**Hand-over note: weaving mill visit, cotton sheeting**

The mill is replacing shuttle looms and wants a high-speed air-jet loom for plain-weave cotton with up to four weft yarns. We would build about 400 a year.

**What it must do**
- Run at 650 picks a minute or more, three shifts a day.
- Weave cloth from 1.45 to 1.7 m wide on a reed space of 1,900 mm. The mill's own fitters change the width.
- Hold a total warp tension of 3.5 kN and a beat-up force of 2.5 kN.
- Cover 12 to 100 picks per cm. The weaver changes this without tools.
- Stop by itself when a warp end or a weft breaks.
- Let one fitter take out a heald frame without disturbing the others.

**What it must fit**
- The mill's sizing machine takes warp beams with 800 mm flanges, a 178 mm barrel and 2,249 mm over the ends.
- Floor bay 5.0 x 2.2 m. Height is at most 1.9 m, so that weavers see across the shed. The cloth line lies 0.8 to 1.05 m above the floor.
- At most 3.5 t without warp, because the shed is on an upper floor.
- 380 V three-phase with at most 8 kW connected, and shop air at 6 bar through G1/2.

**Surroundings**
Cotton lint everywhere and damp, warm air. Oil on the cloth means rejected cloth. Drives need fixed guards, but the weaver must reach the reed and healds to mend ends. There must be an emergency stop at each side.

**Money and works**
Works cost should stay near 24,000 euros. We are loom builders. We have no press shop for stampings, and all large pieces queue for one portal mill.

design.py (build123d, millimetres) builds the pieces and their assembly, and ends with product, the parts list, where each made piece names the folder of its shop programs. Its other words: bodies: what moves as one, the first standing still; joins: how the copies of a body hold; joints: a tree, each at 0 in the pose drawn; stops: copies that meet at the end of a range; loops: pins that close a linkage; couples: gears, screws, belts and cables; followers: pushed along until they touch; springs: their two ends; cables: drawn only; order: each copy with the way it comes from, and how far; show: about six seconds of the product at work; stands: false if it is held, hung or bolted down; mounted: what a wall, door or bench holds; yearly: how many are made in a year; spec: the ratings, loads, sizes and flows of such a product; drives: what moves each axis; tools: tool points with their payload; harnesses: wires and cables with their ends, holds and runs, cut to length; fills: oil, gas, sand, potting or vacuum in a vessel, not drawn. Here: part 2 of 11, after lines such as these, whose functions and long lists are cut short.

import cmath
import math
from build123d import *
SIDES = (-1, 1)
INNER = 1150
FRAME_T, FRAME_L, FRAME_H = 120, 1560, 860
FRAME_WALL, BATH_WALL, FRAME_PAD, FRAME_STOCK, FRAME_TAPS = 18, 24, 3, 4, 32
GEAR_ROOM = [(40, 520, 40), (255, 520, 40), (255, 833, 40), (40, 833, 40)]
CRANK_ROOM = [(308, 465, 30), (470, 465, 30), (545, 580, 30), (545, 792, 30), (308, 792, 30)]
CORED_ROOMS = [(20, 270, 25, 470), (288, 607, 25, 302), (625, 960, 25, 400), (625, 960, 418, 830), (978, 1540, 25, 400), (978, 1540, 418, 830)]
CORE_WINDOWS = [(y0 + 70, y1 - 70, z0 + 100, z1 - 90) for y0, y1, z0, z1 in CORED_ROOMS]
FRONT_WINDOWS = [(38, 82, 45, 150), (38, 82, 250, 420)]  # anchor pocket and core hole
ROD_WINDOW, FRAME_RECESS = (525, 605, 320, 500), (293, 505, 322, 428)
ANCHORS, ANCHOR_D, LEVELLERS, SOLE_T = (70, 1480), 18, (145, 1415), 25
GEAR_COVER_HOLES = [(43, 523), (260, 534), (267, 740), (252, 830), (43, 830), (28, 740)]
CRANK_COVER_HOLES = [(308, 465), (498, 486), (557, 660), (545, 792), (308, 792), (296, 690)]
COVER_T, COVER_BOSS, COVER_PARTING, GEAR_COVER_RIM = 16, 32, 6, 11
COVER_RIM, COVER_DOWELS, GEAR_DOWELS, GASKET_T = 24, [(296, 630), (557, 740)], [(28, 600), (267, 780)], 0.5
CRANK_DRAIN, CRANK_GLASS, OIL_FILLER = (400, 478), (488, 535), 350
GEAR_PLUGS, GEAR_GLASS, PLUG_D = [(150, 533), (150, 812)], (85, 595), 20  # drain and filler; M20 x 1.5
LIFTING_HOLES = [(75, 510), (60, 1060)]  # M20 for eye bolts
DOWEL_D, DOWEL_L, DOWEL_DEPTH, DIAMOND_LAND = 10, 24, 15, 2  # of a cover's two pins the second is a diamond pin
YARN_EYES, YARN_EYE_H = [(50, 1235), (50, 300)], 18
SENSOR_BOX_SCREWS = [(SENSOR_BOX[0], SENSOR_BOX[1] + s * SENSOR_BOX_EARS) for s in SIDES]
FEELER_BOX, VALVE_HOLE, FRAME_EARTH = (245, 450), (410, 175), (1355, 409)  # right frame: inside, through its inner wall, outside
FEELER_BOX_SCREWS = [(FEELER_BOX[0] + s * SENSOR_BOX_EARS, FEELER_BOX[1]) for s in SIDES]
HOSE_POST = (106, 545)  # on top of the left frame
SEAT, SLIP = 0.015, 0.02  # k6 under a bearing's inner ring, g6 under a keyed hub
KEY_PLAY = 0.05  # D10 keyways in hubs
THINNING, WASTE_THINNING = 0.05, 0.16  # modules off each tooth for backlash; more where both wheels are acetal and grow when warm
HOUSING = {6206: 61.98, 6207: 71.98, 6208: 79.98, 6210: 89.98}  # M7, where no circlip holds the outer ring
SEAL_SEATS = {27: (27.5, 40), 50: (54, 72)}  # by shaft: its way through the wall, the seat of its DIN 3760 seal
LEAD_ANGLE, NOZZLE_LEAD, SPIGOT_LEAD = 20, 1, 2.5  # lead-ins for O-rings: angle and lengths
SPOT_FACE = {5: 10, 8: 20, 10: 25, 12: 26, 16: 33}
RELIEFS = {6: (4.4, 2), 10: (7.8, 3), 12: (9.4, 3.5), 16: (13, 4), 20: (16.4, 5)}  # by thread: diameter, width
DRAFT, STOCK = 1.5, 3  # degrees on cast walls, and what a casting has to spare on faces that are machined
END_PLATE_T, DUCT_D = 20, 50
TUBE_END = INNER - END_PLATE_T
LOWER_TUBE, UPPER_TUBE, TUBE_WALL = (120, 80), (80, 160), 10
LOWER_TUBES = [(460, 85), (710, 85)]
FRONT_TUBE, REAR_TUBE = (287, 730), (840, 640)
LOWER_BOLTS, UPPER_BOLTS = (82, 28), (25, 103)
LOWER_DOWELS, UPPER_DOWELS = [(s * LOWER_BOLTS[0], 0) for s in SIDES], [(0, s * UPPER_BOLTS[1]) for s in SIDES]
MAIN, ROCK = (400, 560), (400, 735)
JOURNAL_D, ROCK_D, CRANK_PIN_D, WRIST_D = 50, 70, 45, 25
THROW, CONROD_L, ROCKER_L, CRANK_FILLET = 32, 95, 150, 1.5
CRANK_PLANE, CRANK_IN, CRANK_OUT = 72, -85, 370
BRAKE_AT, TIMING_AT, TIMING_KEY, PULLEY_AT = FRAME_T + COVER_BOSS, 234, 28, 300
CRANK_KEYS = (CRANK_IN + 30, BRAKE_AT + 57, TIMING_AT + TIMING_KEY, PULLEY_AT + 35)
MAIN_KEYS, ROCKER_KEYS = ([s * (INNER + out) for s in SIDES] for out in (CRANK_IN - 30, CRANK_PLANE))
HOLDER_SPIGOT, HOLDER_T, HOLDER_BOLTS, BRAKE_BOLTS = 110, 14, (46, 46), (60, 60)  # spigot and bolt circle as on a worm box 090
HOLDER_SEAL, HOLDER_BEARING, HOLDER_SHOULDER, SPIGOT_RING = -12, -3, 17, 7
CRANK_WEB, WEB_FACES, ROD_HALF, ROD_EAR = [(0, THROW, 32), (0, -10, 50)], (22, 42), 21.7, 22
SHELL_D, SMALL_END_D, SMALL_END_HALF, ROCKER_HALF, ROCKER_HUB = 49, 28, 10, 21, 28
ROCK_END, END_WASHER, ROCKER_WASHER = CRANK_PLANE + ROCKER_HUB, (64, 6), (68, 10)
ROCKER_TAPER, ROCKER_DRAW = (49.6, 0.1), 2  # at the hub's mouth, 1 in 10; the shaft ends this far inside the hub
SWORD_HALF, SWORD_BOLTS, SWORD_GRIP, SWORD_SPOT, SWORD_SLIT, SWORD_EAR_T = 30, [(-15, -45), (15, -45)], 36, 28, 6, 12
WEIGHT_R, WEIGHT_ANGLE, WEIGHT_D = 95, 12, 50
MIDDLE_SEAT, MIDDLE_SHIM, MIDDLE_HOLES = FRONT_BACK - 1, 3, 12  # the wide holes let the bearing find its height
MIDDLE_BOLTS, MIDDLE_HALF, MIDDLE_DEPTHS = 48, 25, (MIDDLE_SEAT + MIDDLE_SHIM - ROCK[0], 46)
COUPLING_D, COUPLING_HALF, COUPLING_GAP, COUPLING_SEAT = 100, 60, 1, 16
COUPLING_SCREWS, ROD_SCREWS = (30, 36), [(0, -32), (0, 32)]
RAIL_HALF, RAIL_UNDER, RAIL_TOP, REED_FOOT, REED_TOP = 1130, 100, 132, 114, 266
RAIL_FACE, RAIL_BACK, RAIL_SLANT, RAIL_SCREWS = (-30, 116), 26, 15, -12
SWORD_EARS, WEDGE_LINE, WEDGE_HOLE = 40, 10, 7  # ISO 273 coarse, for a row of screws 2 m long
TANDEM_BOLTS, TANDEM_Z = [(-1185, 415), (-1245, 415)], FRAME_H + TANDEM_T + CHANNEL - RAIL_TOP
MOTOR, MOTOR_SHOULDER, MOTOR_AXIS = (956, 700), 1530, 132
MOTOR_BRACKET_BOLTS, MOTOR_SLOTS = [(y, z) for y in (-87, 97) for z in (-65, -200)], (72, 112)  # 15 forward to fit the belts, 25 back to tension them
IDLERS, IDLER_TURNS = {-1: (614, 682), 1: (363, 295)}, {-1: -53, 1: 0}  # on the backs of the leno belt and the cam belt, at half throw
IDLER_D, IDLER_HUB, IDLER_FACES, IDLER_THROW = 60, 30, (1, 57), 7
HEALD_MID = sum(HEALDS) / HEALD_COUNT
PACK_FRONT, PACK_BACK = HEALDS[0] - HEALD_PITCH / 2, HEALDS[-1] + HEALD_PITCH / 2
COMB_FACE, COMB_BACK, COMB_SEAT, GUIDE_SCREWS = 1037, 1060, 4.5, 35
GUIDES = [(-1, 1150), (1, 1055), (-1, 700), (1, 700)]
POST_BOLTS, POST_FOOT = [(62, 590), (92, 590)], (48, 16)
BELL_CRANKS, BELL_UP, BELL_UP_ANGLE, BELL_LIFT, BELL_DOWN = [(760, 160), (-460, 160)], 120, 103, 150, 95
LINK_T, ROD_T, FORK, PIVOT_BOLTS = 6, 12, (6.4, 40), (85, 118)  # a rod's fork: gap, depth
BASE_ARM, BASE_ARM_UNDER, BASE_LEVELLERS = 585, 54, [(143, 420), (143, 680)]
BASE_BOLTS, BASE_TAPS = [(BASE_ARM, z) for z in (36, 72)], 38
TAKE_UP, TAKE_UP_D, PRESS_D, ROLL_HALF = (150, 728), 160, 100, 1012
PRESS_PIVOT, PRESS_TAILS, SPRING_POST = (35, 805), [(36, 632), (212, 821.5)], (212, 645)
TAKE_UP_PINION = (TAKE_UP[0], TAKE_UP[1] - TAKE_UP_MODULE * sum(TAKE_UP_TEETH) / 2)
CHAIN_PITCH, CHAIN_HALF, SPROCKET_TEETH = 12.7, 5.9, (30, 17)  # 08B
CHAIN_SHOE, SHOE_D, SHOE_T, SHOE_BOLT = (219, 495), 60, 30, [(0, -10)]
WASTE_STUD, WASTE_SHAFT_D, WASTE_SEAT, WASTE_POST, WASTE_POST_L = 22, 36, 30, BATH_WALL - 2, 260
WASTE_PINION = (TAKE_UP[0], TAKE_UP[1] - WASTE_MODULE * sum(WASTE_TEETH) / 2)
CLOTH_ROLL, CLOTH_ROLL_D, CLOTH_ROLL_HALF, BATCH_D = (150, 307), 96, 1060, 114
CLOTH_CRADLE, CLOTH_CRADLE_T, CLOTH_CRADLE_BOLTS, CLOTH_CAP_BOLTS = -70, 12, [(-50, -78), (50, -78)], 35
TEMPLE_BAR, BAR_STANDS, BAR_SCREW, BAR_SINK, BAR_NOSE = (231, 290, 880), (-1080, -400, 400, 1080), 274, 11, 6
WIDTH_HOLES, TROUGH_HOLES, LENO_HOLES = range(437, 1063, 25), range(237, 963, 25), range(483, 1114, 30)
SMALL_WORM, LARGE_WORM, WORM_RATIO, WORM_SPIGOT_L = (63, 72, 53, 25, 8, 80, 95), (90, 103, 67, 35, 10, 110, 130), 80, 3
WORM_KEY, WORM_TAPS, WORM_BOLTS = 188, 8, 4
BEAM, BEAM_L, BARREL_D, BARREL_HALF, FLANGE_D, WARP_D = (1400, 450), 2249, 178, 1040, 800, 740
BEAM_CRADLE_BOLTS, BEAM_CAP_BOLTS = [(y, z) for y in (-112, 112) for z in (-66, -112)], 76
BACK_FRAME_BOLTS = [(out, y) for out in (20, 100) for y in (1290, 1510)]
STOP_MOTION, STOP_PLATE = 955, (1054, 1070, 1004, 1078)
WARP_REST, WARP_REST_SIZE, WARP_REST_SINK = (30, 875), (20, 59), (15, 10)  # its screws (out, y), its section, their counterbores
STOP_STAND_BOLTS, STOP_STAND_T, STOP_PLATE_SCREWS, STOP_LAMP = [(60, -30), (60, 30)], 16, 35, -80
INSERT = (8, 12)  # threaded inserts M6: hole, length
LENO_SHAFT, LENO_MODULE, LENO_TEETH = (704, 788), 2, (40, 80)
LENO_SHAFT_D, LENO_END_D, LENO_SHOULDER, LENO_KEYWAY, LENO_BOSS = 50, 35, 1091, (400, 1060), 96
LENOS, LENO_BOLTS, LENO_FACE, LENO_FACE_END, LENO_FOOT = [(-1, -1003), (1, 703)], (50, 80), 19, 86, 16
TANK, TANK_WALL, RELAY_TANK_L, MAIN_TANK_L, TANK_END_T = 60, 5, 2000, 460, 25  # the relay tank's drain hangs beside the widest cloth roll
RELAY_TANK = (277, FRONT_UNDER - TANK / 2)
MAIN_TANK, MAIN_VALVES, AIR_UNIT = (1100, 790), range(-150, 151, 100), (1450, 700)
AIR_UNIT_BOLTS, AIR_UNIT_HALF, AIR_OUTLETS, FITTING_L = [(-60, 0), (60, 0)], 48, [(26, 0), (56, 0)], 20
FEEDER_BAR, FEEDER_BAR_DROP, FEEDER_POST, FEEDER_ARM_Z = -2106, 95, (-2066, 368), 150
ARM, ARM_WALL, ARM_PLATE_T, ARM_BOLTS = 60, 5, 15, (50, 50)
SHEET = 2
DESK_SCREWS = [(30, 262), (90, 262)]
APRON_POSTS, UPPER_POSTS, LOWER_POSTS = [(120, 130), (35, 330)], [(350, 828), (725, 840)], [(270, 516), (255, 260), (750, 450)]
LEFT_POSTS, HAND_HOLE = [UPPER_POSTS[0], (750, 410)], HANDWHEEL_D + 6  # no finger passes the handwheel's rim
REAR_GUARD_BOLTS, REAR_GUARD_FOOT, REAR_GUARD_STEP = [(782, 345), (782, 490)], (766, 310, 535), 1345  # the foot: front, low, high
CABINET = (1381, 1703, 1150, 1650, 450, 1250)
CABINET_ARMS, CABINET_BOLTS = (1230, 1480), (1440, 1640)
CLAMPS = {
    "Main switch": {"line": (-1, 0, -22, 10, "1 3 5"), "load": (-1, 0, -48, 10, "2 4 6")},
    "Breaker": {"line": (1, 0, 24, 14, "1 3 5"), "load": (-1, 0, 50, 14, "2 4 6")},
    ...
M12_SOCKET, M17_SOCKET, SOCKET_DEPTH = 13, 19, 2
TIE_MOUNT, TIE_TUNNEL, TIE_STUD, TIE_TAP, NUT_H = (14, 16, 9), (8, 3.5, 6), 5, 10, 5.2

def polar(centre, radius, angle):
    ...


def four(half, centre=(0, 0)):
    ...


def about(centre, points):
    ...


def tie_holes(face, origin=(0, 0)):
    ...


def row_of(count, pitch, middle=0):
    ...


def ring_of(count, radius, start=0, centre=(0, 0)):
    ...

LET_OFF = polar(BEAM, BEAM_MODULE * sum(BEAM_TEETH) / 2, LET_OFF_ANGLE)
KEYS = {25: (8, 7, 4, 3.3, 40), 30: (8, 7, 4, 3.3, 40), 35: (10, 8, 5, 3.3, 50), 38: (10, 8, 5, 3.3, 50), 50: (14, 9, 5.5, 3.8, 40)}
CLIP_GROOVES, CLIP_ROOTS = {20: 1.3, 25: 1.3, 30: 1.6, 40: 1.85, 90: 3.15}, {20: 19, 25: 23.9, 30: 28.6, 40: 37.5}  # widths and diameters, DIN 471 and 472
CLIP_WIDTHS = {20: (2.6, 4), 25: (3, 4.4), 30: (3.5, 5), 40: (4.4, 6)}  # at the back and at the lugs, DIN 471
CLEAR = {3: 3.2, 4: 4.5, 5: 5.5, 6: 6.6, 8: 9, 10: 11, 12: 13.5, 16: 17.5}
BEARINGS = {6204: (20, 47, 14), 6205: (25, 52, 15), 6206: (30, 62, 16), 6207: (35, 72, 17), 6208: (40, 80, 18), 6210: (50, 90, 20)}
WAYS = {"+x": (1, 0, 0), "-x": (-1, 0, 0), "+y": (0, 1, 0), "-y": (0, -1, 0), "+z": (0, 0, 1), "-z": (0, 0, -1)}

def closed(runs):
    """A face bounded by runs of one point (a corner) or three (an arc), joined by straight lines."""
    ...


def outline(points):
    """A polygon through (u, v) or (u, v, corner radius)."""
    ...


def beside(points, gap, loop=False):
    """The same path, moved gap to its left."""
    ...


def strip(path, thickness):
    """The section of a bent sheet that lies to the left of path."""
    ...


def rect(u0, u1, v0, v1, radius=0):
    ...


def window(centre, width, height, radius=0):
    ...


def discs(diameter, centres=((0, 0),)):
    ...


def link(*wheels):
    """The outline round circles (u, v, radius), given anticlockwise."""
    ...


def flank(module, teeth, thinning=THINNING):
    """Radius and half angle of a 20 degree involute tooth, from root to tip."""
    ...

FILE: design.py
def gear(module, teeth, gap_first=False, thinning=THINNING):
    """Small wheels have their roots rounded by the hob."""
    rows, runs, corner = flank(module, teeth, thinning), [], 0.38 * module
    root, half = rows[0]
    if rows[-3][0] - root > corner:
        rows[:1] = [(r, half + math.degrees(side / r)) for r, side in (polar((root + corner, 1.1 * corner), corner, angle) for angle in (180, 225, 270))]
    for k in range(teeth):
        rise, fall = ([polar((0, 0), r, 360 * (k + gap_first / 2) / teeth + s * half) for r, half in rows] for s in SIDES)
        runs += [run for run in (rise[:-3], rise[-3:], fall[:-4:-1], fall[-4::-1]) if run]
    return closed(runs)


def chain_radius(teeth):
    return CHAIN_PITCH / math.sin(math.pi / teeth) / 2


# ---------------------------------------------------------------- features of the part being built
# A sketch across x is drawn in (y, z), across y in (x, z), across z in (x, y).

def plane_at(axis, at):
    return {"x": Plane.YZ.offset(at), "y": Plane.XZ.offset(-at), "z": Plane.XY.offset(at)}[axis]


def pad(axis, sketch, start, end, mode=Mode.ADD):
    extrude(plane_at(axis, min(start, end)) * sketch, amount=abs(end - start), dir=WAYS["+" + axis], mode=mode)


def drafted(axis, sketch, start, end, edge=0, mode=Mode.ADD, angle=DRAFT):
    """A cast pad or pocket: full size at start, narrowing toward end, where its edge is rounded."""
    plane = plane_at(axis, start)
    with BuildPart() as lump:
        with BuildSketch():
            add(sketch)
        extrude(amount=abs(end - start), dir=(0, 0, 1), taper=angle)
        if edge:
            fillet(lump.edges().group_by(Axis.Z)[-1], edge)
        if plane.z_dir.dot(Vector(WAYS["+" + axis])) * (end - start) < 0:
            mirror(about=Plane.XY, mode=Mode.REPLACE)
    add(plane * lump.part, mode=mode)


def parted(sketch, half, edge=0, axis="x"):
    """A cast pad on both sides of a parting through the origin."""
    with BuildPart() as both:
        for s in SIDES:
            drafted(axis, sketch, 0, s * half, edge)
    add(both.part)


def blend(radius):
    """Rounds the seam that the last feature made."""
    fillet(edges(Select.NEW), radius)


def faced(way, at):
    """Machines off all that stands beyond that coordinate."""
    split(bisect_by=Plane(Vector(WAYS["+" + way[1]]) * at, z_dir=WAYS[way]), keep=Keep.BOTTOM)


def pocket(axis, sketch, start, end):
    pad(axis, sketch, start, end, Mode.SUBTRACT)


def boss(axis, diameter, start, end, centres=((0, 0),)):
    pad(axis, discs(diameter, centres), start, end)


def bore(axis, diameter, start, end, centres=((0, 0),)):
    pocket(axis, discs(diameter, centres), start, end)


def block(x0, x1, y0, y1, z0, z1, mode=Mode.ADD):
    with Locations(((x0 + x1) / 2, (y0 + y1) / 2, (z0 + z1) / 2)):
        Box(abs(x1 - x0), abs(y1 - y0), abs(z1 - z0), mode=mode)


def notch(*limits):
    block(*limits, mode=Mode.SUBTRACT)


def turned(axis, profile, mode=Mode.ADD):
    """Revolves a profile of (place along the axis, radius)."""
    plane = {"x": Plane.XY, "y": Plane.YZ, "z": Plane.ZX}[axis]
    revolve(plane * outline(profile), Axis((0, 0, 0), WAYS["+" + axis]), mode=mode)


def shaft(axis, start, steps, lead=1):
    """A stepped shaft of (diameter, end), chamfered at both ends."""
    profile, at = [], start
    for diameter, end in steps:
        profile, at = profile + [(at, diameter / 2), (end, diameter / 2)], end
    first, last = profile[0][1], profile[-1][1]
    turned(axis, [(start, 0), (start, first - lead), (start + lead, first), *profile[1:-1], (at - lead, last), (at, last - lead), (at, 0)])


def stud(size, shoulder, length):
    """A shaft's steps for a thread and its relief; a negative length lies before the shoulder."""
    root, width = RELIEFS[size]
    return [(root, shoulder + width), (size, shoulder + length)] if length > 0 else [(size, shoulder - width), (root, shoulder)]


def flats(across, start, end):
    """Two flats for a spanner on a shaft along x."""
    for s in SIDES:
        notch(start, end, s * across / 2, s * across * 2, -2 * across, 2 * across)


def key_seats(diameter, places, length=None):
    width, height, depth, _, key = KEYS[diameter]
    with BuildSketch(Plane.XY.offset(diameter / 2 - depth)) as seats:
        with Locations(*[(x, 0) for x in places]):
            SlotOverall(length or key, width)
    extrude(seats.sketch, amount=2 * height, mode=Mode.SUBTRACT)


def keyed_bore(diameter, start, end, set_screw=None):
    """An H7 bore along x with its keyway up, and an M8 set screw opposite."""
    width, _, _, depth, _ = KEYS[diameter]
    bore("x", diameter, start, end)
    notch(start, end, -(width + KEY_PLAY) / 2, (width + KEY_PLAY) / 2, 0, diameter / 2 + depth)
    if set_screw is not None:
        bore("z", 8, -60, 0, [(set_screw, 0)])


def tray(x0, x1, y0, y1, depth, thickness=SHEET):
    """A sheet on z = 0 with four flanges folded up and relieved corners."""
    bend = 2 * thickness
    pad("y", strip([(x0, depth), (x0, 0, bend), (x1, 0, bend), (x1, depth)], thickness), y0 + bend, y1 - bend)
    pad("x", strip([(y0, depth), (y0, 0, bend), (y1, 0, bend), (y1, depth)], thickness), x0 + bend, x1 - bend)


def round_socket(axis, diameter, start, mouth, centres):
    """The collar of a round plug's socket."""
    boss(axis, diameter, start, mouth, centres)
    bore(axis, diameter - 3, mouth, mouth + math.copysign(SOCKET_DEPTH, start - mouth), centres)


def clamp_holes(unit, height):
    """Wire entries in a unit's top and bottom."""
    for face, middle, depth, pitch, pins in CLAMPS[unit].values():
        bore("y", min(pitch - 1.5, 5), face * height / 2, face * (height / 2 - SOCKET_DEPTH), [(u, depth) for u in row_of(len(pins.split()), pitch, middle)])


def handed(side):
    """Turns a right-hand piece into the left-hand one."""
    if side < 0:
        mirror(about=Plane.YZ, mode=Mode.REPLACE)


# ---------------------------------------------------------------- standard parts

def hexagon(flats):
    return outline(ring_of(6, flats / math.sqrt(3)))


def make_bolt(size, length):
    flats, head = {6: (10, 4), 8: (13, 5.3), 10: (16, 6.4), 12: (18, 7.5), 16: (24, 10)}[size]
    with BuildPart() as part:
        boss("z", size, -length, 0)
        pad("z", hexagon(flats), 0, head)
    return part.part


def make_flange_bolt(length):
    """DIN 6921 M12."""
    with BuildPart() as part:
        turned("z", [(-length, 0), (-length, 6), (0, 6), (0, 13), (1.8, 13), (4.5, 8), (4.5, 0)])
        pad("z", hexagon(16), 0, 11.5)
    return part.part


def make_screw(size, length):
    head, key = {3: (5.5, 2.5), 4: (7, 3), 5: (8.5, 4), 6: (10, 5), 8: (13, 6), 10: (16, 8)}[size]
    with BuildPart() as part:
        shaft("z", -length, [(size, 0), (head, size)], 0.5)
        pocket("z", hexagon(key), 0.45 * size, size)
    return part.part


def make_button_screw(length, washer=0):
    with BuildPart() as part:
        turned("z", [(-length, 0), (-length, 3), (0, 3), (0, 5.25), (0.5, 5.25), (2, 4.2), (3.3, 2.5), (3.3, 0)])
        pocket("z", hexagon(4), 1.2, 3.3)
        if washer:
            boss("z", 12, -washer, 0)
    return part.part


def make_set_screw(size, length):
    with BuildPart() as part:
        shaft("z", -length, [(size, 0)], 0.6)
        pocket("z", hexagon(size / 2), -size / 2, 0)
    return part.part


def make_shoulder_screw(shoulder):
    with BuildPart() as part:
        shaft("z", -6, [(6, 0), (8, shoulder), (13, shoulder + 5.5)], 0.5)
        pocket("z", hexagon(4), shoulder + 2, shoulder + 5.5)
    return part.part


def make_nut(size, flats, height):
    with BuildPart() as part:
        pad("z", hexagon(flats), 0, height)
        bore("z", size, 0, height)
    return part.part


def make_ring(inside, outside, width):
    with BuildPart() as part:
        boss("z", outside, 0, width)
        bore("z", inside, 0, width)
    return part.part


def make_bearing(number):
    """Inner and outer ring."""
    inside, outside, width = BEARINGS[number]
    race = inside + 0.32 * (outside - inside)
    with BuildPart() as inner:
        boss("z", race, 0, width)
        boss("z", race + 4, width / 4, 3 * width / 4)  # the row of balls
        bore("z", inside, 0, width)
    with BuildPart() as outer:
        boss("z", outside, 0, width)
        bore("z", race + 0.5, 0, width)
        bore("z", race + 4.2, width / 4 - 0.05, 3 * width / 4 + 0.05)
    return inner.part, outer.part


def make_key(diameter, length=None):
    width, height, _, _, key = KEYS[diameter]
    with BuildPart() as part:
        with BuildSketch():
            SlotOverall(length or key, width)
        extrude(amount=height)
    return part.part


def make_pin(diameter, length):
    with BuildPart() as part:
        shaft("z", 0, [(diameter, length)], min(diameter / 10, 1))
    return part.part


def make_diamond_pin():
    """Its head bears on two lands, toward +y and -y, and is free along x."""
    r, land = DOWEL_D / 2, DIAMOND_LAND / 2
    with BuildPart() as part:
        shaft("z", 0, [(DOWEL_D + 0.01, DOWEL_DEPTH - 1), (DOWEL_D - SLIP, DOWEL_L)])
        for s in SIDES:
            pocket("z", outline([(s * land, -r), (s * DOWEL_D, -r), (s * DOWEL_D, r), (s * land, r), (s * (r - 1.5), 0)][::s]), DOWEL_DEPTH - 1, DOWEL_L)
    return part.part


def make_tube(diameter, wall, half, plug=None):
    """plug: the diameter and length of a seat in each end."""
    with BuildPart() as part:
        boss("x", diameter, -half, half)
        bore("x", diameter - 2 * wall, -half, half)
        for s in SIDES if plug else ():
            bore("x", plug[0], s * half, s * (half - plug[1]))
    return part.part


def sealed_spigot(diameter, length):
    """Turns a flange's face at x = 0 and its g6 spigot, with a lead-in and the groove for an O-ring of 3."""
    r = diameter / 2 - SLIP
    groove = [(SPIGOT_RING - 2, r), (SPIGOT_RING - 2, r - 2.4), (SPIGOT_RING + 2, r - 2.4), (SPIGOT_RING + 2, r)]
    turned("x", [(0, diameter), (0, r), *groove, (length - 1.5, r), (length, r - 1), (length, diameter)], Mode.SUBTRACT)
    faced("+x", length)


def lead_in(diameter, mouth, length):
    """The profile of an O-ring's lead-in, from a bore that runs toward +x out to its mouth."""
    return [(mouth + length, diameter / 2), (mouth, diameter / 2 + length * math.tan(math.radians(LEAD_ANGLE)))]


def spigot_mouths(diameter, face, places):
    """Cuts the lead-ins of bores that take a sealed spigot."""
    with BuildPart(mode=Mode.PRIVATE) as cone:
        turned("x", [(0, 0), (SPIGOT_LEAD, 0), *lead_in(diameter, 0, SPIGOT_LEAD)])
    add([Pos(face, *place) * cone.part for place in places], mode=Mode.SUBTRACT)


def make_oil_plug():
    with BuildPart() as part:
        shaft("z", -14, [(PLUG_D, 0), (26, 5)])
        pocket("z", hexagon(10), -3, 5)
    return part.part


# ---------------------------------------------------------------- frame

def worm_bolts(worm, count=WORM_BOLTS):
    """The tapped circle in a worm box's side face."""
    return ring_of(count, worm[6] / 2, 45)


def make_sight_glass():
    with BuildPart() as part:
        shaft("z", -10, [(PLUG_D, 1)])
        pad("z", hexagon(24), 0, 8)
        bore("z", 16, 6.5, 8)
        bore("z", 14, -10, 3)
    return part.part


def make_grease_nipple():
    with BuildPart() as part:
        turned("z", [(-5.5, 0), (-5.5, 3), (3, 3), (6, 2.2), (8, 3.4, 1), (10.5, 2), (10.5, 0)])
        pad("z", hexagon(7), 0, 3)
    return part.part


def make_lip_seal(inside, outside, width):
    """Its open side, at z = width, faces the oil."""
    r, rim = inside / 2, outside / 2
    with BuildPart() as part:
        turned("z", [(0, r + 1.5), (0, rim), (width, rim), (width, rim - 2), (2, rim - 2), (2, r + 3.2), (width - 1, r + 2.8), (width - 1, r + 1), (width - 2.2, r - 0.3), (width - 2.8, r - 0.3)])
    return part.part


def make_o_ring(inside, cord):
    with BuildPart() as part:
        Torus((inside + cord) / 2, cord / 2)
    return part.part


def make_circlip(inside, outside, thickness):
    with BuildPart() as part:
        boss("z", outside, 0, thickness)
        bore("z", inside, 0, thickness)
        pocket("z", outline([(0, 0), polar((0, 0), outside, -12), polar((0, 0), outside, 12)]), 0, thickness)
        bore("z", thickness, 0, thickness, [polar((0, 0), (inside + outside) / 4, s * 19) for s in SIDES])
    return part.part


def make_shaft_clip(diameter):
    """DIN 471: the ring narrows toward its two lugs."""
    root, thickness, (back, lug) = CLIP_ROOTS[diameter], CLIP_GROOVES[diameter] - 0.1, CLIP_WIDTHS[diameter]
    with BuildPart() as part:
        boss("z", root + 1.5 * back, 0, thickness, [(-back / 4, 0)])
        pad("z", rect(0, root / 2 + lug, -lug - 1, lug + 1, 1.5), 0, thickness)
        bore("z", root, 0, thickness)
        notch(0, diameter, -1, 1, 0, thickness)
        bore("z", 2, 0, thickness, [((root + lug) / 2, s * (lug / 2 + 1)) for s in SIDES])
    return part.part


def make_insert():
    return make_ring(6, INSERT[0] + 0.08, INSERT[1])


def make_star_screw():
    with BuildPart() as part:
        shaft("z", -30, [(8, 0), (16, 15), (30, 27)])
        bore("z", 10, 15, 27, ring_of(6, 17))
    return part.part


def make_tie_mount():
    """Screws into an M6 hole; cables lie along x, and their tie passes under its bridge."""
    (length, width, height), (tunnel, floor, roof) = TIE_MOUNT, TIE_TUNNEL
    with BuildPart() as part:
        pad("y", outline([(-length / 2, 0), (length / 2, 0), (length / 2, height, 2.5), (-length / 2, height, 2.5)]), -width / 2, width / 2)
        notch(-tunnel / 2, tunnel / 2, -width, width, floor, roof)
        boss("z", 6, -TIE_STUD, 0)
    return part.part


def make_grommet():
    with BuildPart() as part:
        turned("z", [(-20, 21), (-20, DUCT_D / 2 - 1), (-17, DUCT_D / 2 + 0.2), (0, DUCT_D / 2 + 0.2), (0, 29), (3, 29, 1.5), (3, 21, 2)])
    return part.part


def frame_holders(side):
    return [MAIN, ROCK, TAKE_UP] + [LET_OFF] * (side < 0)


def frame_plugs(side):
    return [CRANK_DRAIN, CRANK_GLASS] + [*GEAR_PLUGS, GEAR_GLASS] * (side < 0)


def idler_bolt(side):
    return [polar(IDLERS[side], IDLER_THROW, IDLER_TURNS[side] - 90)]


def frame_dowels():
    return [p for at in LOWER_TUBES for p in about(at, LOWER_DOWELS)] + about(FRONT_TUBE, UPPER_DOWELS) + about(REAR_TUBE, UPPER_DOWELS)


def frame_wiring_taps(side):
    """M6 holes for tie mounts and the feelers' box in the cast skin: inside, outside."""
    hand = "left" if side < 0 else "right"
    return tie_holes(f"{hand} inside") + FEELER_BOX_SCREWS * (side > 0), tie_holes(f"{hand} outside") + tie_holes("right boss") * (side > 0)


def frame_seats(side):
    """Bores beside the holders': place, diameter, start, end. 47 is the housing seat 6204, 52 the housing seat 6205."""
    seat, width = HOUSING[6207], BEARINGS[6207][2]
    if side < 0:
        return [(TAKE_UP_PINION, 40, BATH_WALL, 7), (TAKE_UP_PINION, 47, BATH_WALL, 9), (LENO_SHAFT, 62, FRAME_T, 0), (LENO_SHAFT, seat, FRAME_T, FRAME_T - width), (LENO_SHAFT, seat, 0, width)]
    return [(LENO_SHAFT, 62, 0, 28), (LENO_SHAFT, seat, 0, width), (CLOTH_ROLL, 44, 0, FRAME_T), (CLOTH_ROLL, 52, 0, 15), (CLOTH_ROLL, 52, FRAME_T, FRAME_T - 15), (WASTE_PINION, SPOT_FACE[10], BATH_WALL + 2, WASTE_POST),
            (VALVE_HOLE, DUCT_D, 0, BATH_WALL + 2)]


def frame_through_bolts(side):
    """Size and places of the bolts that pass through the frame: into the let-off's worm box, or into the cam base."""
    return (10, four(HOLDER_BOLTS, LET_OFF)) if side < 0 else (16, BASE_BOLTS)


def cover_dowels(side):
    return COVER_DOWELS + GEAR_DOWELS * (side < 0)


def frame_taps(side):
    """Tapped holes by size in the inner face, the outer face and the top."""
    inner = {
        8: [(HEALD_MID, GUIDES[-1][1] + s * GUIDE_SCREWS) for s in SIDES],
        10: [p for at in (MAIN, ROCK, TAKE_UP) for p in four(HOLDER_BOLTS, at)] + about(CLOTH_ROLL, CLOTH_CRADLE_BOLTS) + [WASTE_PINION] * (side > 0),
        12: [SPRING_POST],
        16: [p for at in LOWER_TUBES for p in four(LOWER_BOLTS, at)] + four(UPPER_BOLTS, FRONT_TUBE) + four(UPPER_BOLTS, REAR_TUBE) + about(BEAM, BEAM_CRADLE_BOLTS) + [PRESS_PIVOT],
    }
    if side < 0:
        outer = {
            8: CRANK_COVER_HOLES + GEAR_COVER_HOLES + [(MAIN_TANK[0] + s * (MAIN_TANK_L + TANK_END_T) / 2, MAIN_TANK[1]) for s in SIDES] + about(AIR_UNIT, AIR_UNIT_BOLTS),
            10: APRON_POSTS + LEFT_POSTS,
            12: four(ARM_BOLTS, (FEEDER_POST[1], FEEDER_ARM_Z)),
            20: idler_bolt(side),
        }
    else:
        outer = {
            8: CRANK_COVER_HOLES + REAR_GUARD_BOLTS + [FRAME_EARTH],
            10: APRON_POSTS + UPPER_POSTS + LOWER_POSTS + about(CHAIN_SHOE, SHOE_BOLT),
            12: [p for y in CABINET_ARMS for p in four(ARM_BOLTS, (y, CABINET[4] - ARM / 2))],
            16: about((MOTOR[0], MOTOR[1] - MOTOR_AXIS), MOTOR_BRACKET_BOLTS),
            20: idler_bolt(side),
        }
    top = {
        6: DESK_SCREWS + SENSOR_BOX_SCREWS + (YARN_EYES if side > 0 else [(-x - INNER, y) for x, y in tie_holes("left top")]),
        8: [WARP_REST],
        10: POST_BOLTS + about((0, STOP_MOTION), STOP_STAND_BOLTS) + [(-x - INNER, y) for x, y in TANDEM_BOLTS if side < 0] + [HOSE_POST] * (side < 0),
        16: BACK_FRAME_BOLTS,
        20: LIFTING_HOLES,
    }
    return inner, outer, top


def frame_pillars(side):
    """Pillars by diameter: they tie the walls together behind the outer screws and round a shaft."""
    pillars = {3 * size + 6: [p for p in places if p not in CRANK_COVER_HOLES + GEAR_COVER_HOLES] for size, places in frame_taps(side)[1].items()}
    return {d: places for d, places in pillars.items() if places} | ({LENO_BOSS: [LENO_SHAFT], 160: [LET_OFF]} if side < 0 else {80: [CLOTH_ROLL], 84: [(BASE_ARM, sum(z for _, z in BASE_BOLTS) / 2)]})

def frame_body(side):
    """The casting's outside: two feet, open oil baths, and raised pads for all that is bolted on."""
    low, high, face, rim = -FRAME_STOCK - 2, FRAME_H + FRAME_STOCK + 2, FRAME_T + FRAME_STOCK, COVER_RIM + 1
    sole = [(0, low), (170, low), (190, 6, 20), (FRAME_L - 190, 6, 20), (FRAME_L - 170, low), (FRAME_L, low)]
    drafted("x", outline([*sole, (FRAME_L, high, 15), (0, high, 30)]), FRAME_PAD, FRAME_T - FRAME_PAD, angle=1)
    with BuildSketch(mode=Mode.PRIVATE) as inside:
        add([window(at, 218, 110, 12) for at in LOWER_TUBES] + [window(at, 102, 254, 12) for at in (FRONT_TUBE, REAR_TUBE)] + [window(at, 138, 138, 18) for at in frame_holders(side)])
        add([window((HEALD_MID, GUIDES[-1][1]), 86, 130, 8), window((BEAM[0], BEAM[1] - 68), 280, 146, 14), window((CLOTH_ROLL[0], CLOTH_ROLL[1] - 66), 150, 70, 12)])
        add([*discs(44, frame_plugs(side) + [PRESS_PIVOT]).faces(), *discs(36, [SPRING_POST]).faces(), *discs(76, [CLOTH_ROLL]).faces(), *discs(LENO_BOSS, [LENO_SHAFT]).faces()])
        if side > 0:
            add(link(*[(*at, 22) for at in BASE_BOLTS]))
    with BuildSketch(mode=Mode.PRIVATE) as outside:
        add([outline(beside(room, -rim, loop=True)) for room in (GEAR_ROOM, CRANK_ROOM)] + [rect(TAKE_UP[0], MAIN[0], GEAR_ROOM[0][1] - rim, CRANK_ROOM[-1][1] + rim)])
        add([disc for d, places in (frame_pillars(side) | {68: LOWER_TUBES[1:]}).items() for disc in discs(d, places).faces()])
    pad("x", inside.sketch, -FRAME_STOCK, FRAME_PAD)
    pad("x", outside.sketch, FRAME_T - FRAME_PAD, face)
    for room in (outline(GEAR_ROOM), outline(CRANK_ROOM), rect(*FRAME_RECESS, 20)):
        drafted("x", room, face, BATH_WALL, 5, Mode.SUBTRACT)
    drafted("x", rect(*ROD_WINDOW, 12), face, FRAME_PAD, mode=Mode.SUBTRACT)


def frame_room(index, mode):
    """One cored room with its window in the outer wall."""
    with BuildPart() as room:
        pad("x", rect(*CORED_ROOMS[index], 20), FRAME_PAD + FRAME_WALL, FRAME_T - FRAME_PAD - FRAME_WALL)
        fillet(room.faces().filter_by(Axis.X).edges(), 6)
        pad("x", rect(*CORE_WINDOWS[index], 30), FRAME_T / 2, FRAME_T + FRAME_STOCK)
        for opening in FRONT_WINDOWS * (index == 0):
            pad("y", rect(*opening, 20), 0, 30)
    add(room.part, mode=mode)


def let_off_hollow():
    drafted("x", discs(HOLDER_SPIGOT - 2 * FRAME_STOCK, [LET_OFF]), FRAME_T + FRAME_STOCK, BATH_WALL, 5, Mode.SUBTRACT)


def frame_casting(side):
    frame_body(side)
    for index in range(len(CORED_ROOMS)):
        frame_room(index, Mode.SUBTRACT)
    boss("x", 42, FRAME_PAD, BATH_WALL, frame_taps(side)[0][16])
    boss("x", LENO_BOSS, FRAME_PAD, 28, [LENO_SHAFT])
    for diameter, places in frame_pillars(side).items():
        boss("x", diameter, FRAME_PAD, FRAME_T + FRAME_STOCK, places)
    if side < 0:
        let_off_hollow()


def make_side_frame(side):
    """Hollow grey-iron box; x = 0 is its inner face."""
    (inner, outer, top), (through, bolts) = frame_taps(side), frame_through_bolts(side)
    with BuildPart() as part:
        frame_casting(side)
        block(0, FRAME_T, -1, FRAME_L + 1, 0, FRAME_H, Mode.INTERSECT)  # pads, feet and top are milled
        bore("x", HOLDER_SPIGOT, 0, FRAME_T, frame_holders(side))  # the let-off's also centres the spigot of its worm box 090
        spigot_mouths(HOLDER_SPIGOT, 0, frame_holders(side))
        bore("x", CLEAR[through], 0, FRAME_T, bolts)
        bore("x", DUCT_D, 0, FRAME_T, LOWER_TUBES[1:])  # cables cross the loom in the lower rear tube
        for place, diameter, start, end in frame_seats(side):
            bore("x", diameter, start, end, [place])
        for size, places in (inner | {PLUG_D: frame_plugs(side)}).items():
            bore("x", size, 0, FRAME_TAPS, places)
        for size, places in outer.items():
            bore("x", size, FRAME_T - 2.5 * size, FRAME_T, places)
        for size, places in top.items():
            bore("z", size, FRAME_H - FRAME_TAPS, FRAME_H, places)
        for start, places in zip((0, FRAME_T - FRAME_PAD - TIE_TAP), frame_wiring_taps(side)):
            bore("x", 6, start, start + FRAME_PAD + TIE_TAP, places)
        bore("x", DOWEL_D, 0, DOWEL_DEPTH, frame_dowels())
        bore("x", DOWEL_D, FRAME_T - DOWEL_DEPTH, FRAME_T, cover_dowels(side))
        bore("z", PLUG_D, 780, FRAME_H, [(CRANK_PLANE, OIL_FILLER)])
        bore("z", ANCHOR_D, 0, 30, [(FRAME_T / 2, y) for y in ANCHORS])
        bore("z", 16, 0, 30, [(FRAME_T / 2, y) for y in LEVELLERS])
        handed(side)
    return part.part


def box_tube(size, wall, start, end):
    pad("x", window((0, 0), *size, 1.5 * wall), start, end)
    pocket("x", window((0, 0), size[0] - 2 * wall, size[1] - 2 * wall, wall / 2), start, end)


def make_lower_tube(which):
    """Front (0) or rear (1); the bell-crank brackets stand on it."""
    way, face = ((-1, PACK_FRONT), (1, PACK_BACK))[which]
    with BuildPart() as part:
        box_tube(LOWER_TUBE, TUBE_WALL, -TUBE_END, TUBE_END)
        bore("z", 10, 0, LOWER_TUBE[1], [(x, face + way * y - LOWER_TUBES[which][0]) for x, _ in BELL_CRANKS for y in PIVOT_BOLTS])
    return part.part


def make_front_tube():
    y, z = FRONT_TUBE
    with BuildPart() as part:
        box_tube(UPPER_TUBE, TUBE_WALL, -TUBE_END, TUBE_END)
        bore("z", 10, 0, UPPER_TUBE[1], [(x, BAR_SCREW - y) for x in BAR_STANDS])
        notch(-MIDDLE_HALF - 5, MIDDLE_HALF + 5, MIDDLE_SEAT - y, UPPER_TUBE[0], -UPPER_TUBE[1], UPPER_TUBE[1])  # the middle bearing's seat
        bore("y", 10, 0, UPPER_TUBE[0], [(0, ROCK[1] - z + s * MIDDLE_BOLTS) for s in SIDES])
        bore("z", 8, -UPPER_TUBE[1], 0, [(s * (RELAY_TANK_L + TANK_END_T) / 2, RELAY_TANK[0] - y) for s in SIDES])
        bore("y", 6, 0, UPPER_TUBE[0], tie_holes("front tube", (0, z)))
    return part.part


def make_rear_tube():
    with BuildPart() as part:
        box_tube(UPPER_TUBE, TUBE_WALL, -TUBE_END, TUBE_END)
        bore("z", 10, 0, UPPER_TUBE[1], [(x, 0) for x in (*[LENOS[0][1] - out for out in LENO_BOLTS], *LENO_HOLES)])
    return part.part


def make_end_plate(bolts, dowels, size=16, thickness=END_PLATE_T, edge=22):
    with BuildPart() as part:
        pad("x", window((0, 0), 2 * (bolts[0] + edge), 2 * (bolts[1] + edge), 10), -thickness, 0)
        bore("x", CLEAR[size], -thickness, 0, four(bolts))
        bore("x", DUCT_D - 5, -thickness, 0)  # vents the tube and passes cables
        if dowels:
            bore("x", DOWEL_D, -thickness, 0, dowels)
    return part.part


def make_arm_plate():
    return make_end_plate(ARM_BOLTS, (), 12, ARM_PLATE_T, 18)


def holder_casting():
    drafted("x", window((0, 0), 130, 130, 15), STOCK, -HOLDER_T - STOCK)
    drafted("x", discs(HOLDER_SPIGOT + 2 * STOCK + 1), STOCK - 1, BATH_WALL + STOCK)
    blend(2.5)
    drafted("x", discs(48), -HOLDER_T - STOCK, STOCK, mode=Mode.SUBTRACT)
    drafted("x", discs(84), BATH_WALL + STOCK, STOCK, 4, Mode.SUBTRACT)


def make_bearing_holder():
    """The seal's seat is open from behind, so that a sleeve can back the bearing's inner ring before the seal goes in."""
    steps = [(-HOLDER_T, 36.5), (1 - HOLDER_T, 36), (HOLDER_BEARING - 1, 36), (HOLDER_BEARING - 1, 41), (HOLDER_BEARING, 41), (HOLDER_BEARING, 45), (BATH_WALL - 1, 45), (BATH_WALL, 46)]
    with BuildPart() as part:
        holder_casting()
        faced("-x", -HOLDER_T)
        sealed_spigot(HOLDER_SPIGOT, BATH_WALL)
        turned("x", [(-HOLDER_T, 0), *steps, (BATH_WALL, 0)], Mode.SUBTRACT)  # seal seat, housing seat 6210
        bore("x", 93.5, HOLDER_SHOULDER, HOLDER_SHOULDER + CLIP_GROOVES[90])  # DIN 472 groove
        bore("x", CLEAR[10], -HOLDER_T, 0, four(HOLDER_BOLTS))
    return part.part


def cover_outline(room, origin):
    return Pos(-origin[0], -origin[1]) * outline(beside(room, -COVER_RIM, loop=True))


def crank_cover_casting():
    plate, top = COVER_T + 1.5, COVER_BOSS + STOCK
    drafted("x", cover_outline(CRANK_ROOM, MAIN), COVER_PARTING, plate, 3)
    drafted("x", cover_outline(CRANK_ROOM, MAIN), COVER_PARTING, GASKET_T - STOCK)
    turned("x", [(plate - 1, 0), (plate - 1, 107), (plate, 107), (plate, 101, 4), (top, 100), (top, 0)])
    drafted("x", rect(-78, 130, 112, 218, 20), GASKET_T - STOCK, COVER_PARTING, 4, Mode.SUBTRACT)
    drafted("x", discs(84), GASKET_T - STOCK, COVER_PARTING, 4, Mode.SUBTRACT)
    drafted("x", discs(48), top, COVER_PARTING, mode=Mode.SUBTRACT)


def make_crank_cover(side):
    """Shuts the oil bath and carries the floating crank bearing; its origin lies on the main shaft."""
    back = (-MAIN[0], -MAIN[1])
    with BuildPart() as part:
        crank_cover_casting()
        faced("-x", GASKET_T)
        faced("+x", COVER_BOSS)
        for diameter, depth in zip((*SEAL_SEATS[JOURNAL_D], HOUSING[6210]), (COVER_BOSS, 30, 20.5)):  # seal seat, housing seat 6210
            bore("x", diameter, 0, depth)
        bore("x", CLEAR[8], 0, COVER_T, about(back, CRANK_COVER_HOLES))
        bore("x", SPOT_FACE[8], COVER_T, COVER_BOSS, about(back, CRANK_COVER_HOLES))
        bore("x", DOWEL_D, 0, COVER_BOSS, about(back, COVER_DOWELS))
        bore("x", 8, 10, COVER_BOSS, four(BRAKE_BOLTS))
        handed(side)
    return part.part


def gear_cover_casting():
    plate = -GEAR_COVER_RIM - 1.5
    drafted("x", cover_outline(GEAR_ROOM, TAKE_UP_PINION), -COVER_PARTING, plate, 2)
    drafted("x", cover_outline(GEAR_ROOM, TAKE_UP_PINION), -COVER_PARTING, STOCK - GASKET_T)
    drafted("x", discs(124), plate + 1, -COVER_T - STOCK, angle=3)
    blend(2)
    drafted("x", rect(-95, 90, 118, 210, 25), STOCK - GASKET_T, 2 - COVER_PARTING, 4, Mode.SUBTRACT)


def make_gear_cover():
    """Shuts the take-up gears' oil bath on the left and carries a worm box 063; its origin lies on the pinion."""
    bolts, dowels = (about((-TAKE_UP_PINION[0], -TAKE_UP_PINION[1]), places) for places in (GEAR_COVER_HOLES, GEAR_DOWELS))
    with BuildPart() as part:
        gear_cover_casting()
        faced("+x", -GASKET_T)
        faced("-x", -COVER_T)
        bore("x", SEAL_SEATS[27][0], -COVER_T, 0)
        bore("x", SEAL_SEATS[27][1], -GASKET_T - 7, 0)  # seal seat
        bore("x", CLEAR[8], -COVER_T, 0, bolts + worm_bolts(SMALL_WORM))
        bore("x", SPOT_FACE[8], -COVER_T, -GEAR_COVER_RIM, bolts)
        bore("x", DOWEL_D, -COVER_T, 0, dowels)
        bore("x", SMALL_WORM[5], -COVER_T, WORM_SPIGOT_L + 0.5 - COVER_T)  # H8 for the box's spigot
    return part.part


# ---------------------------------------------------------------- main drive and beat-up

def make_cover_gasket(room, holes, pin):
    with BuildPart() as part:
        pad("x", cover_outline(room, (0, 0)), 0, GASKET_T)
        pocket("x", outline(room), 0, GASKET_T)
        bore("x", pin + 0.4, 0, GASKET_T, holes)
    return part.part


def make_crank_gasket():
    return make_cover_gasket(CRANK_ROOM, CRANK_COVER_HOLES + COVER_DOWELS, DOWEL_D)


def make_gear_gasket():
    return make_cover_gasket(GEAR_ROOM, GEAR_COVER_HOLES + GEAR_DOWELS, DOWEL_D)


def make_crankshaft():
    """x = 0 at the frame's inner face, throw upward."""
    near, far, pin = CRANK_PLANE - WEB_FACES[0], CRANK_PLANE + WEB_FACES[0], CRANK_PIN_D / 2 - 0.03
    with BuildPart() as crank_pin:
        turned("x", [(near - 1, 0), (near - 1, 26), (near, 26), (near, pin, CRANK_FILLET), (far, pin, CRANK_FILLET), (far, 26), (far + 1, 26), (far + 1, 0)])
    with BuildPart() as part:
        shaft("x", CRANK_IN, [(JOURNAL_D, -HOLDER_T), (JOURNAL_D + SEAT, HOLDER_SHOULDER), (60, FRAME_T), (JOURNAL_D + SEAT, BRAKE_AT), (JOURNAL_D - SLIP, CRANK_OUT)])  # shaft seats 6210
        notch(near, far, -40, 40, -40, 40)
        for s in SIDES:
            pad("x", link(*CRANK_WEB), *[CRANK_PLANE + s * x for x in WEB_FACES])
        with Locations((0, 0, THROW)):
            add(crank_pin.part)
        key_seats(JOURNAL_D, CRANK_KEYS)
    return part.part


def make_main_shaft():
    half = INNER + CRANK_IN
    with BuildPart() as part:
        shaft("x", -half + 1, [(JOURNAL_D, half - 1)])
        key_seats(JOURNAL_D, MAIN_KEYS)
    return part.part


def coupling_casting():
    r, low = COUPLING_D / 2, COUPLING_GAP - STOCK
    pad("x", closed([[(-r, low)], [(r, low)], [(r, 0), (0, r), (-r, 0)]]), -COUPLING_HALF, COUPLING_HALF)
    drafted("z", window((0, 0), 2 * COUPLING_HALF, COUPLING_D - 4), low, r + 1, mode=Mode.INTERSECT)
    bore("x", JOURNAL_D - 2 * STOCK + 2, -COUPLING_HALF, COUPLING_HALF, [(0, low)])


def make_coupling_half():
    x, y = COUPLING_SCREWS
    with BuildPart() as part:
        coupling_casting()
        faced("-z", COUPLING_GAP)
        keyed_bore(JOURNAL_D, -COUPLING_HALF, COUPLING_HALF)
        bore("z", CLEAR[10], 0, 50, [(-x, y), (x, y)])
        bore("z", SPOT_FACE[10], COUPLING_SEAT, 50, [(-x, y), (x, y)])
        bore("z", 10, 0, 50, [(-x, -y), (x, -y)])
    return part.part


def big_end_casting(way):
    half = [(-STOCK, 42), (ROD_EAR + 2, 42, 4), (ROD_EAR + 2, 25, 6), (35, 13, 14)]
    parted(outline([(way * y, s * z, *radius) for s in SIDES for y, z, *radius in half[::-s]]), ROD_HALF + STOCK)


def big_end(way):
    """Joint, side faces and the seat of the shells."""
    faced("-y" if way > 0 else "+y", 0)
    faced("-x", -ROD_HALF)
    faced("+x", ROD_HALF)
    bore("x", SHELL_D, -ROD_HALF, ROD_HALF)


def rod_casting():
    big_end_casting(1)
    parted(outline([(20, -22), (CONROD_L, -17), (CONROD_L, 17), (20, 22)]), SMALL_END_HALF - 2, 3)
    blend(2)
    parted(discs(42, [(CONROD_L, 0)]), SMALL_END_HALF + STOCK)
    blend(2)


def make_connecting_rod():
    with BuildPart() as part:
        rod_casting()
        big_end(1)
        for s in SIDES:
            bore("x", 44, s * SMALL_END_HALF, s * ROD_HALF, [(CONROD_L, 0)])
        bore("x", SMALL_END_D, -SMALL_END_HALF, SMALL_END_HALF, [(CONROD_L, 0)])
        bore("y", 8, 0, 30, ROD_SCREWS)
        bore("y", 5, CONROD_L, CONROD_L + 25)  # catches splashed oil
    return part.part


def make_rod_cap():
    with BuildPart() as part:
        big_end_casting(-1)
        big_end(-1)
        bore("y", CLEAR[8], -ROD_EAR, 0, ROD_SCREWS)
        bore("y", 15, -40, -ROD_EAR, ROD_SCREWS)
        bore("y", 5, -40, 0)  # dips into the oil
    return part.part


def make_rod_bush(inside, outside, half, shell=False):
    """A bush or half shell with its oil hole toward +y."""
    with BuildPart() as part:
        boss("x", outside + 0.04, -half, half)
        bore("x", inside, -half, half)
        bore("y", 5, 0, outside)
        if shell:
            faced("-y", 0)
    return part.part


def taper_radius(depth):
    """Of the rocker's seat, that far into its hub."""
    return (ROCKER_TAPER[0] - ROCKER_TAPER[1] * depth) / 2


def rocker_casting():
    parted(link((0, 0, 38), (0, -ROCKER_L, 24)), ROCKER_HALF, 3)
    parted(discs(84), ROCKER_HUB + STOCK)
    blend(2)
    for s in SIDES:
        drafted("x", outline([(-21, -82, 8), (21, -82, 8), (24, -48, 8), (-24, -48, 8)]), s * ROCKER_HALF, s * 8, 4, Mode.SUBTRACT, 5)
        drafted("x", discs(2 * (taper_radius(2 * ROCKER_HUB) - STOCK)), s * (ROCKER_HUB + STOCK), 0, mode=Mode.SUBTRACT)


def make_rocker_arm():
    """Drawn on to a taper, which carries the sley's torque; the key only sets its angle."""
    gap, (key, _, _, depth, _) = SMALL_END_HALF + 0.3, KEYS[JOURNAL_D]
    with BuildPart() as part:
        rocker_casting()
        faced("-x", -ROCKER_HUB)
        faced("+x", ROCKER_HUB)
        pocket("y", rect(-gap, gap, -ROCKER_L - 40, -ROCKER_L + 58, 9.5), -45, 45)
        bore("x", WRIST_D, -ROCKER_HALF, ROCKER_HALF, [(0, -ROCKER_L)])
        turned("x", [(-ROCKER_HUB, 0), (-ROCKER_HUB, taper_radius(0)), (ROCKER_HUB, taper_radius(2 * ROCKER_HUB)), (ROCKER_HUB, 0)], Mode.SUBTRACT)
        notch(-ROCKER_HUB, ROCKER_HUB, -(key + KEY_PLAY) / 2, (key + KEY_PLAY) / 2, 0, JOURNAL_D / 2 + depth)
    return part.part


def make_wrist_pin():
    return make_pin(WRIST_D + 0.03, 2 * ROCKER_HALF)


def make_spacer(end):
    """Sleeve from a holder's bearing to the hub that begins at end."""
    return make_ring(JOURNAL_D + 0.1, 60, end - HOLDER_SHOULDER)


def make_end_washer():
    return make_ring(CLEAR[12], *END_WASHER)


def make_rocker_washer():
    return make_ring(CLEAR[16], *ROCKER_WASHER)


def make_rocker_spacer():
    """Pressed on against the bearing, it holds the rocking shaft endwise."""
    return make_ring(JOURNAL_D - 0.03, 60, 20)


def make_rocking_shaft():
    mouth, length = INNER + CRANK_PLANE - ROCKER_HUB, 2 * ROCKER_HUB - ROCKER_DRAW
    end, seat = mouth + length, (JOURNAL_D + SEAT) / 2
    half = [(TUBE_END, ROCK_D / 2), (TUBE_END, seat), (mouth - (2 * seat - ROCKER_TAPER[0]) / ROCKER_TAPER[1], seat), (end, taper_radius(length)), (end, 0)]  # shaft seat 6210
    with BuildPart() as part:
        turned("x", [(s * x, r) for s in SIDES for x, r in half[::s]])
        key_seats(JOURNAL_D, ROCKER_KEYS)
        for s in SIDES:
            bore("x", 16, s * end, s * (end - 40))
    return part.part


def make_counterweight():
    with BuildPart() as part:
        shaft("x", -900, [(WEIGHT_D, 900)], 2)
    return part.part


def sword_casting():
    top = RAIL_UNDER + STOCK + 1
    parted(link((0, 0, 52), (*polar((0, 0), WEIGHT_R, WEIGHT_ANGLE - 90), 38)), SWORD_HALF + STOCK)
    parted(outline([(-46, 10), (46, 10), (23, top - 10), (-23, top - 10)]), SWORD_HALF - 2, 3)
    blend(2)
    parted(rect(-25, 25, RAIL_UNDER - SWORD_EAR_T - STOCK, top, 3), SWORD_EARS + 11)
    blend(2)
    for s in SIDES:
        drafted("x", outline([(-23, 57, 6), (23, 57, 6), (17, 80, 6), (-17, 80, 6)]), s * (SWORD_HALF - 2), s * 10, 3, Mode.SUBTRACT, 5)
        drafted("x", discs(ROCK_D - 2 * STOCK), s * (SWORD_HALF + STOCK), 0, mode=Mode.SUBTRACT)
        drafted("x", discs(WEIGHT_D - 2 * STOCK, [polar((0, 0), WEIGHT_R, WEIGHT_ANGLE - 90)]), s * (SWORD_HALF + STOCK), 0, mode=Mode.SUBTRACT)


def make_sword():
    """Two bolts across the slit clamp both bores."""
    ears = [(s * SWORD_EARS, RAIL_SCREWS) for s in SIDES]
    with BuildPart() as clamp:
        block(-SWORD_HALF, SWORD_HALF, -SWORD_SLIT / 2, SWORD_SLIT / 2, -WEIGHT_R, 0)
        boss("y", 12, 0, 55, SWORD_BOLTS)
        boss("y", CLEAR[12], -SWORD_GRIP, 0, SWORD_BOLTS)
        boss("y", SWORD_SPOT, -SWORD_GRIP - 20, -SWORD_GRIP, SWORD_BOLTS)
    with BuildPart() as part:
        sword_casting()
        faced("+z", RAIL_UNDER)
        for s in SIDES:
            notch(s * SWORD_HALF, s * (SWORD_EARS + 14), -70, 70, -140, RAIL_UNDER - SWORD_EAR_T)
        bore("x", ROCK_D, -SWORD_HALF, SWORD_HALF)
        bore("x", WEIGHT_D, -SWORD_HALF, SWORD_HALF, [polar((0, 0), WEIGHT_R, WEIGHT_ANGLE - 90)])
        bore("z", CLEAR[8], RAIL_UNDER - SWORD_EAR_T, RAIL_UNDER, ears)
        add(clamp.part, rotation=(WEIGHT_ANGLE, 0, 0), mode=Mode.SUBTRACT)
    return part.part


def middle_casting(depth):
    way = math.copysign(1, depth)
    joint, back, seat = -way * STOCK, depth + way * STOCK, ROCK_D / 2 - STOCK
    parted(closed([[(joint, -61)], [(back, -61)], [(back, 61)], [(joint, 61)], [(joint, seat), (way * seat + joint, 0), (joint, -seat)]]), MIDDLE_HALF)


def make_middle_bearing(depth):
    """The bracket (toward -y) or the cap of the rocking shaft's plain middle bearing."""
    with BuildPart() as part:
        middle_casting(depth)
        faced("-y", min(0, depth))
        faced("+y", max(0, depth))
        bore("x", ROCK_D + 0.1, -MIDDLE_HALF, MIDDLE_HALF)
        bore("y", MIDDLE_HOLES, 0, depth, [(0, s * MIDDLE_BOLTS) for s in SIDES])
        if depth > 0:
            bore("y", 6, 0, depth)  # grease nipple
    return part.part


def make_middle_shim():
    """Ground at fitting to the gap that the bracket leaves when it lies on the shaft."""
    with BuildPart() as part:
        pad("y", window((0, 0), 2 * MIDDLE_HALF, 120, 3), 0, MIDDLE_SHIM)
        bore("y", MIDDLE_HOLES, 0, MIDDLE_SHIM, [(0, s * MIDDLE_BOLTS) for s in SIDES])
    return part.part
